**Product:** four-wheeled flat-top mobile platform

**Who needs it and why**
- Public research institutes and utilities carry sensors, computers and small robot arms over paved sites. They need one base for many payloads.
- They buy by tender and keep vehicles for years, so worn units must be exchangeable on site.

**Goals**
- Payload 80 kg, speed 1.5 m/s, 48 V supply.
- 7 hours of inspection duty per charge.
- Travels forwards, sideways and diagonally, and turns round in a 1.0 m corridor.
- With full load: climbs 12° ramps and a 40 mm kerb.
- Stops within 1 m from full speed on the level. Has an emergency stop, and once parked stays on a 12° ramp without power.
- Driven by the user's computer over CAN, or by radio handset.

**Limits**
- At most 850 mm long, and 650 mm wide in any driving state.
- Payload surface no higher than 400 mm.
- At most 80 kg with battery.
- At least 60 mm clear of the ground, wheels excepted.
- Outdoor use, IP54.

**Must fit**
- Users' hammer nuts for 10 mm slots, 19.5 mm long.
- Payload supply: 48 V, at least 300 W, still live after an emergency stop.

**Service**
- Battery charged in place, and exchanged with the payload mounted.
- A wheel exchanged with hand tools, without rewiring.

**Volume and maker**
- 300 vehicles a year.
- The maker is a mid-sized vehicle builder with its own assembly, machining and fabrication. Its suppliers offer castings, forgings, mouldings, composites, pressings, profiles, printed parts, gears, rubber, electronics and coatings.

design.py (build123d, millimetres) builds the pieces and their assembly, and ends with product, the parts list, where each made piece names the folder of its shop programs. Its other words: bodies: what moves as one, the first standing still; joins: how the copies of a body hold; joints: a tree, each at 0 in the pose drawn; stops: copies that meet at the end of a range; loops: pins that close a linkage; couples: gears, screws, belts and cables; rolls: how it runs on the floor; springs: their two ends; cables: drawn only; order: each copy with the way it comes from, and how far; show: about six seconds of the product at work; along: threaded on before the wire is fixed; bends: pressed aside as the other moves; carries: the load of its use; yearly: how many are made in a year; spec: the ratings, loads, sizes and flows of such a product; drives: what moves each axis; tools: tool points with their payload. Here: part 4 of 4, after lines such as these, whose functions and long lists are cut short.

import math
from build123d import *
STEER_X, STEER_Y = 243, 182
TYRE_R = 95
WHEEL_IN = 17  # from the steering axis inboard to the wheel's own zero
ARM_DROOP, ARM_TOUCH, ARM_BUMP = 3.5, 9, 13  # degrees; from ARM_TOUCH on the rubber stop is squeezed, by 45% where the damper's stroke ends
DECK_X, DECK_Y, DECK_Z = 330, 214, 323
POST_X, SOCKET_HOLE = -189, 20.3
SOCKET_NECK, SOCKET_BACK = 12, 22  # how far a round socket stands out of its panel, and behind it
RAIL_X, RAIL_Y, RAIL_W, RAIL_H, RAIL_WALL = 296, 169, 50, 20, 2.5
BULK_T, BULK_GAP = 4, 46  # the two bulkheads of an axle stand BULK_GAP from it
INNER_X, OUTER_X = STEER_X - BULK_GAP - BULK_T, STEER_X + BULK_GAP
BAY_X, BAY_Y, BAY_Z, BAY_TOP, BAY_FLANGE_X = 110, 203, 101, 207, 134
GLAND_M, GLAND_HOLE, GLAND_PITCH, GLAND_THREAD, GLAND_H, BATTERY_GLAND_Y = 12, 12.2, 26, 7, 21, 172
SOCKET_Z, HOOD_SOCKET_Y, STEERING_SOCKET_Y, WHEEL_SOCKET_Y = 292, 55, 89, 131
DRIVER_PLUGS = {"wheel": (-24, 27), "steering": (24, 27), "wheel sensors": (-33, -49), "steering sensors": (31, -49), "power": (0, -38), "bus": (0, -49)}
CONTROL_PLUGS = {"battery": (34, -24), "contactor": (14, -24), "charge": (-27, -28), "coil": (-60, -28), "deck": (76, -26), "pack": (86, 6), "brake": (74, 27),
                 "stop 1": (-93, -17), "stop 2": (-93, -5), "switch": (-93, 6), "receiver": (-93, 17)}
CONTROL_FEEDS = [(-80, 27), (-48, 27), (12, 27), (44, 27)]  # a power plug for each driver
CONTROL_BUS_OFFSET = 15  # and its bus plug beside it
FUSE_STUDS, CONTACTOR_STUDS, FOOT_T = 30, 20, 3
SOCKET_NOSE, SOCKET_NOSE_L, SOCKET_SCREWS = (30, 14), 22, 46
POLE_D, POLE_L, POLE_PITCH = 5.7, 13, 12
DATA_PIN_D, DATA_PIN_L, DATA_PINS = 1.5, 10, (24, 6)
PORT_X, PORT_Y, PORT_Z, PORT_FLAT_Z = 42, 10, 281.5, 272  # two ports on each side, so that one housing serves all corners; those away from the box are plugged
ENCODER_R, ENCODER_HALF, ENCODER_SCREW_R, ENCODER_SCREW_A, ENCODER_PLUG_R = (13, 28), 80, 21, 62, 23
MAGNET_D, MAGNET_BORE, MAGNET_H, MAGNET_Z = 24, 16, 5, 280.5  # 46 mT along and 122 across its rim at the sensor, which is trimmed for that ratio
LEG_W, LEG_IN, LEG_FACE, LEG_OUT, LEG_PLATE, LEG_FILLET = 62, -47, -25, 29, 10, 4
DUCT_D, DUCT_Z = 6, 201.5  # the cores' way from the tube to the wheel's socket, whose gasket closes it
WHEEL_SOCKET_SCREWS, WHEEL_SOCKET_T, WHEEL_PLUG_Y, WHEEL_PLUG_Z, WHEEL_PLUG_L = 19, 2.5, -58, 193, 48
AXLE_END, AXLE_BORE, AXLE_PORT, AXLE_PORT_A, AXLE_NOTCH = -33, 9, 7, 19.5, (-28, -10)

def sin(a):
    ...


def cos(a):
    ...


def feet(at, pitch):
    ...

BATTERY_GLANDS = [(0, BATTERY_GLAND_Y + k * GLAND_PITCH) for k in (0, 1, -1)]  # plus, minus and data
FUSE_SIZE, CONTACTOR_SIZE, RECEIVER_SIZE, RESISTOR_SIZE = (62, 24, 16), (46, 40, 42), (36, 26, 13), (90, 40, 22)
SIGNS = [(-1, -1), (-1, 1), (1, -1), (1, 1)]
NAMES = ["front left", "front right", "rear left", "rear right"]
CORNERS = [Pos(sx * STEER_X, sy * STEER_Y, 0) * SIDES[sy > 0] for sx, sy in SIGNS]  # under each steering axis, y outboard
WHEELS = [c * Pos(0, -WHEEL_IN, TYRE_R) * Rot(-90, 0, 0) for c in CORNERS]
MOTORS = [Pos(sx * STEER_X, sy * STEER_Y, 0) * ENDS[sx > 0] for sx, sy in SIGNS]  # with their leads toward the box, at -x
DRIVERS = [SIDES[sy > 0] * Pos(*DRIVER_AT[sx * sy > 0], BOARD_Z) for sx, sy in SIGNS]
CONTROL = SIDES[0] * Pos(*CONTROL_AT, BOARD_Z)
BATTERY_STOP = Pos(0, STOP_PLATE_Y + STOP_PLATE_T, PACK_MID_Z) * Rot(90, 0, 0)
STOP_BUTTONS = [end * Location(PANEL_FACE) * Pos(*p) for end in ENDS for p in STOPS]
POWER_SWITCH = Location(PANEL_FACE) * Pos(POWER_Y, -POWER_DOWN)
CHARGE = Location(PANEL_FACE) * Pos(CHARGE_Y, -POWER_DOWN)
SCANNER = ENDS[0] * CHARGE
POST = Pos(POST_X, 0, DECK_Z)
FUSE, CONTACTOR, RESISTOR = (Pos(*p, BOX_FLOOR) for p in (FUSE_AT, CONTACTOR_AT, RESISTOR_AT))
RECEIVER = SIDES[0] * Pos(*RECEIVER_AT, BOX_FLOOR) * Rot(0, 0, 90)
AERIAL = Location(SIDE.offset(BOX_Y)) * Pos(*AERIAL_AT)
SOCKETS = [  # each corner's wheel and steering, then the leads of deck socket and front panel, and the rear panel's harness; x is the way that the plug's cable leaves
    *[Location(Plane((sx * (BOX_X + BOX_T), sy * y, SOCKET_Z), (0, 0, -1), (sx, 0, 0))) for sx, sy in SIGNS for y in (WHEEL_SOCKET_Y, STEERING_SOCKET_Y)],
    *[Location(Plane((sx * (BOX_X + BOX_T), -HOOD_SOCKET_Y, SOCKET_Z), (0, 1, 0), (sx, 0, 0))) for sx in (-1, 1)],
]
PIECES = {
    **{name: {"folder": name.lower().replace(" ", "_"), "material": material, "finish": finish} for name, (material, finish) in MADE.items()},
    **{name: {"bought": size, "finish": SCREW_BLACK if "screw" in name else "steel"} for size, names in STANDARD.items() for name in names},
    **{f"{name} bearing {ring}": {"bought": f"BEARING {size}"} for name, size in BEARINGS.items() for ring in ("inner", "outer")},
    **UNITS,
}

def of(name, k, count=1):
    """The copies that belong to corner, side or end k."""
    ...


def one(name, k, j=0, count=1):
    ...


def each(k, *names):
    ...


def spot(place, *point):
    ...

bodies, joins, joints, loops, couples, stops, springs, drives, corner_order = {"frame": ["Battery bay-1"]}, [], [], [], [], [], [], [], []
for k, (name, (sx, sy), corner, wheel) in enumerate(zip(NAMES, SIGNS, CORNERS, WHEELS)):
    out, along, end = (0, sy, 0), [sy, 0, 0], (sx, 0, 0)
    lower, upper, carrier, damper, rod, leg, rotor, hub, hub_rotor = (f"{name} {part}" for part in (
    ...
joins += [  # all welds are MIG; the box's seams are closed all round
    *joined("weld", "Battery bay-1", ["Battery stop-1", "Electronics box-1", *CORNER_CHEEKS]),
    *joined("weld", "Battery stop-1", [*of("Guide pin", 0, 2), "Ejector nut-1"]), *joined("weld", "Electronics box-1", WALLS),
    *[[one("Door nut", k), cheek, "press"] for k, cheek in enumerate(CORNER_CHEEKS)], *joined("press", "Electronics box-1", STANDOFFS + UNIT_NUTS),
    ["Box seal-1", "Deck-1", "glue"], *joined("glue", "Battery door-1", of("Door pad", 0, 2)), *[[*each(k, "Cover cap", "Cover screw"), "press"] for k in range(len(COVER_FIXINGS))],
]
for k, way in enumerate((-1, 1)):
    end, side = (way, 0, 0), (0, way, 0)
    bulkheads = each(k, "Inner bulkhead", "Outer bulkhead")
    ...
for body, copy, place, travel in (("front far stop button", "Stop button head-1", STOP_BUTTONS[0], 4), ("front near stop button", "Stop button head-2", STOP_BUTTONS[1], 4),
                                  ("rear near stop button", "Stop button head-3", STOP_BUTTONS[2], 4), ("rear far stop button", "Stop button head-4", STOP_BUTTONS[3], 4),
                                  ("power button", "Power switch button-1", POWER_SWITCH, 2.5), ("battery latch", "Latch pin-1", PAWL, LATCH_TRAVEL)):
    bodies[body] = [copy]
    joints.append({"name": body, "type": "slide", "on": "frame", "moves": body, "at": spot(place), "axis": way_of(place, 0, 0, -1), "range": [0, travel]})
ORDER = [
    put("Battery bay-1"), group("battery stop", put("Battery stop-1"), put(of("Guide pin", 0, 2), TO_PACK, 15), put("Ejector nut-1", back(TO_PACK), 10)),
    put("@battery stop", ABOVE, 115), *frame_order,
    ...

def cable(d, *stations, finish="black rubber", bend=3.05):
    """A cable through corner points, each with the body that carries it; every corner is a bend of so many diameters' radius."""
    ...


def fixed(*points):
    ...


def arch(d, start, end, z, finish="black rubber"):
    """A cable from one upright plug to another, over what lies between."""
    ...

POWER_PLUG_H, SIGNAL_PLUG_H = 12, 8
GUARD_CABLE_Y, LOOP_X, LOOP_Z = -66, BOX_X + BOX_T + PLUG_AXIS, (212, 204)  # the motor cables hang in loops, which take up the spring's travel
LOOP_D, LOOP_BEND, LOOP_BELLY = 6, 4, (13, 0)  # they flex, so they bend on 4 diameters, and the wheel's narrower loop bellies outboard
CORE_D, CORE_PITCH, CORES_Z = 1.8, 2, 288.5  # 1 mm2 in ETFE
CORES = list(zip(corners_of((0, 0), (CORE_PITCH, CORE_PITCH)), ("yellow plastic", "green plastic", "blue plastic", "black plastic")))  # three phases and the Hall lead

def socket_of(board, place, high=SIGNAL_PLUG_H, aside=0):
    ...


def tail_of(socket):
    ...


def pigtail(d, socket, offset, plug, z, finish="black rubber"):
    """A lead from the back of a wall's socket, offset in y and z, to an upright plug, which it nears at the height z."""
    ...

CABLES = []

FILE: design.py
for k, (name, (sx, sy), corner, wheel, motor, driver) in enumerate(zip(NAMES, SIGNS, CORNERS, WHEELS, MOTORS, DRIVERS)):
    carrier, leg, mouth = f"{name} carrier", f"{name} leg", GLAND_THREAD - PORT_X
    wheel_port, steering_port = -sx * sy * PORT_Y, sx * sy * PORT_Y
    for title, socket, port, low, belly, high in zip(("wheel", "steering"), SOCKETS[2 * k:], (wheel_port, steering_port), LOOP_Z, LOOP_BELLY, (300, 278)):
        start, knee, tail = spot(motor, mouth, port, PORT_Z), spot(motor, -PORT_X - GLAND_H - LOOP_BEND * LOOP_D, port, PORT_Z), tail_of(socket)
        CABLES.append(cable(LOOP_D, (carrier, start), (carrier, knee), *fixed((knee[0], knee[1] + sy * belly, low), (*tail[:2], low), tail), bend=LOOP_BEND))
        CABLES.append(pigtail(4, socket, (0, 3), socket_of(driver, DRIVER_PLUGS[title], POWER_PLUG_H), high))
        CABLES.append(pigtail(2.5, socket, (3 * sy, -3), socket_of(driver, DRIVER_PLUGS[f"{title} sensors"]), 236, "grey plastic"))
    for (u, v), colour in CORES:  # the sheath ends in the gland; the loose cores take the steering's twist along the tube
        x, y = -sy * sx * u, -sy * sx * v
        over = [(mouth, wheel_port + y, PORT_Z + x), (mouth + 3, wheel_port + y, PORT_Z + x), (-MAGNET_D / 2 - 1, 0.4 * wheel_port + y, CORES_Z + x), (x, y, CORES_Z + x)]
        under = [(-u, -v, DUCT_Z + v), (-u, LEG_IN, DUCT_Z + v)]
        CABLES.append(cable(CORE_D, *[(carrier, spot(motor, *p)) for p in over], *[(leg, spot(corner, *p)) for p in under], finish=colour))
        CABLES.append(cable(CORE_D, *[(leg, spot(wheel, *p)) for p in ((u, v, 8), (u, v, AXLE_PORT_A - v), (u, 23, AXLE_PORT_A - v), (5 * u + 2 * v, 39, 9.6))], finish=colour))
    CABLES.append(cable(6, *[(leg, spot(corner, 0, y, z)) for y, z in ((WHEEL_PLUG_Y, WHEEL_PLUG_Z - WHEEL_PLUG_L), (GUARD_CABLE_Y, TYRE_R), (8 - WHEEL_IN, TYRE_R))]))
    side = sx * sy
    CABLES.append(cable(2.6, *[(carrier, spot(motor, x, side * y, z)) for x, y, z in ((mouth, PORT_Y - 1, PORT_Z), (mouth + 4, PORT_Y - 1, PORT_Z + 0.5), (-25, 4.4, PORT_Z + 1.5))]))  # to the stator
    round_magnet = [(mouth, PORT_Y + 1.5, PORT_Z + 0.5), *[(19 * cos(a), 19 * sin(a), PORT_Z + 0.5) for a in (135, 90, 45)], (ENCODER_PLUG_R, 3, PORT_Z + 2.3)]
    CABLES.append(cable(1.6, *[(carrier, spot(motor, x, side * y, z)) for x, y, z in round_magnet]))
    feed = CONTROL_FEEDS[(2, 3, 1, 0)[k]]
    CABLES.append(arch(5, socket_of(CONTROL, feed, POWER_PLUG_H), socket_of(driver, DRIVER_PLUGS["power"], POWER_PLUG_H), 308 if sy > 0 else 256, "red plastic"))
    CABLES.append(arch(3, socket_of(CONTROL, feed, aside=CONTROL_BUS_OFFSET), socket_of(driver, DRIVER_PLUGS["bus"]), 300 if sy > 0 else 236, "grey plastic"))

fuse_studs = [spot(FUSE, *p, FUSE_SIZE[2] + 8) for p in feet((0, 0), FUSE_STUDS)]
battery_plug = [socket_of(CONTROL, CONTROL_PLUGS["battery"], POWER_PLUG_H, u) for u in (-3.6, 3.6)]
for u, (x, y), end, z, colour in zip((-POLE_PITCH / 2, POLE_PITCH / 2), BATTERY_GLANDS, (fuse_studs[1], battery_plug[0]), (256, 278), ("red", "black")):
    CABLES.append(cable(6, *fixed(spot(BATTERY_STOP, u, SOCKET_NOSE[1] / 2, -7.5), (x, y, BAY_TOP - 27), (x, y, z), (*end[:2], z), end), finish=f"{colour} plastic"))
start, (x, y), end, z = spot(BATTERY_STOP, DATA_PINS[0] / 2, SOCKET_NOSE[1] / 2, -7.5), BATTERY_GLANDS[2], socket_of(CONTROL, CONTROL_PLUGS["pack"]), BAY_TOP - 18.5
CABLES.append(cable(4, *fixed(start, (20, start[1], z), (x, y, z), (x, y, 286), (*end[:2], 286), end), finish="grey plastic"))
CABLES.append(arch(6, fuse_studs[0], battery_plug[1], 278, "red plastic"))
for stud, u in zip(feet((0, 0), CONTACTOR_STUDS), (3.6, -3.6)):
    CABLES.append(arch(6, socket_of(CONTROL, CONTROL_PLUGS["contactor"], POWER_PLUG_H, u), spot(CONTACTOR, *stud, CONTACTOR_SIZE[2] + 8), 279, "red plastic"))
CABLES.append(arch(3, socket_of(CONTROL, CONTROL_PLUGS["coil"]), spot(CONTACTOR, 18, -14, CONTACTOR_SIZE[2]), 272))
CABLES.append(arch(5, socket_of(CONTROL, CONTROL_PLUGS["brake"], POWER_PLUG_H), spot(RESISTOR, -30, -12, RESISTOR_SIZE[2]), 278, "white plastic"))
CABLES.append(arch(3, socket_of(CONTROL, CONTROL_PLUGS["receiver"]), spot(RECEIVER, 0, 0, RECEIVER_SIZE[2]), 240))
lead_end, stud = spot(RECEIVER, 12, 8, RECEIVER_SIZE[2]), spot(AERIAL, 0, 0, -8)
CABLES.append(cable(1.8, *fixed(stud, (stud[0], -120, stud[2]), (*lead_end[:2], stud[2]), lead_end), finish="grey plastic"))

deck_socket, hood_socket = SOCKETS[-2:]
CABLES.append(pigtail(4, deck_socket, (0, 0), socket_of(CONTROL, CONTROL_PLUGS["deck"], POWER_PLUG_H), SOCKET_Z))
slack = [(-LOOP_X, -12, SOCKET_Z), (-143, 20, 290), (-143, 70, 286), (-174, 70, 284), (-174, 20, 283), (POST_X, 0, 283)]  # lets the deck rise 130 before it is unplugged
CABLES.append(cable(5, *fixed(tail_of(deck_socket), *slack, spot(POST, 0, 0, -SOCKET_BACK))))
for title, offset in (("stop 1", (4, -3)), ("stop 2", (0, -4)), ("switch", (-4, -3))):
    CABLES.append(pigtail(2.5, hood_socket, offset, socket_of(CONTROL, CONTROL_PLUGS[title]), 280, "grey plastic"))
CABLES.append(pigtail(5, hood_socket, (0, 3), socket_of(CONTROL, CONTROL_PLUGS["charge"], POWER_PLUG_H), 290, "red plastic"))
fork_x, fork_y = OUTER_X + BULK_T + 3, 10  # the rear panel's harness lies loose, and follows the deck as it is lifted
CABLES.append(cable(9, *fixed(tail_of(hood_socket), (LOOP_X, fork_y, SOCKET_Z), (fork_x, fork_y, SOCKET_Z))))
for d, end, u, v in ((4, spot(STOP_BUTTONS[2], 11, 0, -22), -2.3, 2.3), (4, spot(STOP_BUTTONS[3], -11, 0, -22), 2.3, 2.3),
                     (3.5, spot(POWER_SWITCH, 8.5, 0, -32), -2.5, -2.3), (5, spot(CHARGE, -7, 0, -18), 2.3, -2.5)):
    CABLES.append(cable(d, *fixed((fork_x, fork_y + u, SOCKET_Z + v), (end[0], fork_y + u, SOCKET_Z + v), end)))
beside, front_y = tail_of(deck_socket)[0] - 4.7, -6  # the front panel's harness leaves the plug beside the deck socket's lead, and passes under that socket
CABLES.append(cable(4, *fixed((beside, tail_of(deck_socket)[1], SOCKET_Z), (beside, front_y, SOCKET_Z), (-fork_x, front_y, SOCKET_Z))))
for end, u, v in ((spot(STOP_BUTTONS[0], 11, 0, -22), 2.3, 2.3), (spot(STOP_BUTTONS[1], -11, 0, -22), -2.3, 2.3), (spot(SCANNER, -7, 0, -18), -2.3, -2.5)):
    CABLES.append(cable(4, *fixed((-fork_x, front_y + u, SOCKET_Z + v), (end[0], front_y + u, SOCKET_Z + v), end)))

SPIN = math.degrees(math.atan2(STEER_X, STEER_Y))
PARK = 90 - SPIN  # all wheels point at the middle, so that none can roll without another sliding


def steered(*angles):
    return {f"{name} steering": angle for name, angle in zip(NAMES, angles)}


def sprung(*angles):
    return {f"{name} suspension": angle for name, angle in zip(NAMES, angles)}


product = {
    "name": "Four-wheel-steered flat-top mobile platform",
    "yearly": 300,
    "pieces": PIECES,
    "bodies": bodies,
    "joins": joins,
    "joints": joints,
    "loops": loops,
    "couples": couples,
    "stops": stops,
    "springs": springs,
    "bends": [each(k, "Bump stop", "Damper body") for k in range(len(CORNERS))],
    "drives": drives,
    "tools": [{"on": "Deck-1", "at": [0, 0, DECK_Z + RAIL_H], "payload_kg": 80}],  # midway between the two rails, which bear the load
    "rolls": {"along": [-1, 0, 0], "wheels": [[f"{name} drive", one("Tyre", k)] for k, name in enumerate(NAMES)]},
    "carries": [{"on": of("Rail", 0, 2), "newtons": 800}],
    # 48 V battery rail, 50 A: pack, blind-mating socket, fuse, control board; 6 mm2 leads. The pack reports charge, temperature and a coming cut-off on a CAN bus of its own.
    # Charge socket, 54.75 V, 15 A: rear harness, a 20 A fuse and an ideal diode to the battery rail. Its pins are dead without a charger, and with one the drives stay off.
    # 48 V drive rail, 40 A, to which the controller limits the sum: contactor, and a 2.5 mm2 pair to each driver board, 20 A at most; a resistor precharges it.
    #   Above 58 V a comparator switches the brake resistor across it, which takes 1.5 kW; the wheels give back 1.3 kW at most.
    # 48 V logic rail, 1 A, from the power switch or the drive rail: the converters of the control board and, by the grey cable, of the four drivers, which make their own 12, 5 and 3.3 V.
    #   That cable also holds the drives' CAN bus and the wires RUN and PERMIT.
    # Stop buttons and scanner socket: two contacts each, in series in two loops, one on 12 V and one on ground, which the controller compares.
    #   The front panel's four cores share the plugs of the deck socket's lead. A stop drops RUN: the drivers brake at 0.25 g, for 0.6 s,
    #   and steer the wheels into an X. After 1.5 s, timed in hardware, one loop opens the contactor, and the other drops PERMIT, which cuts the bridges' gate supply.
    #   If the pack cuts out, the logic rail lives on the braking current. A driver without gate supply or power shorts its wheel's phases by a relay's resting contacts.
    # Wheel motors, 8.6 A rated, 13 A peak, with Hall sensors: first bridge of their corner's driver, box socket, 6 mm cable, loose cores in the tube, the leg's socket, the wheel's own lead.
    # Steering motors, 5 A rated, 11 A peak, with Hall sensors and encoder: second bridge, box socket, 6 mm cable.
    # Radio receiver, 5 V: serial input of the control board; its aerial stands behind the near side cover.
    # Deck socket: a third CAN bus, proof against 58 V, which also reports a stop; and 48 V fused 10 A from the battery rail, which is on with the logic and keeps the user's computer running.
    "cables": CABLES,
    "order": ORDER,
    "show": [
        {"move": {"roll": 500}, "seconds": 1.3},
        {"move": {"roll": 0}, "seconds": 1.1},
        {"move": sprung(ARM_BUMP, 0, 0, ARM_BUMP), "seconds": 0.4},
        {"move": sprung(0, ARM_BUMP, ARM_BUMP, 0), "seconds": 0.4},
        {"move": sprung(0, 0, 0, 0), "seconds": 0.4},
        {"move": steered(-SPIN, SPIN, SPIN, -SPIN), "seconds": 0.7},
        {"move": steered(90, -90, -90, 90), "seconds": 0.9},
        {"move": steered(PARK, -PARK, -PARK, PARK), "seconds": 0.7},
        {"move": steered(0, 0, 0, 0), "seconds": 0.5},
    ],
    "spec": {"size": [750, 506, 373], "grams": 64000, "volts": 48, "watts": 1800, "ip": 54, "run_hours": 7},  # the height is over the deck plug
}
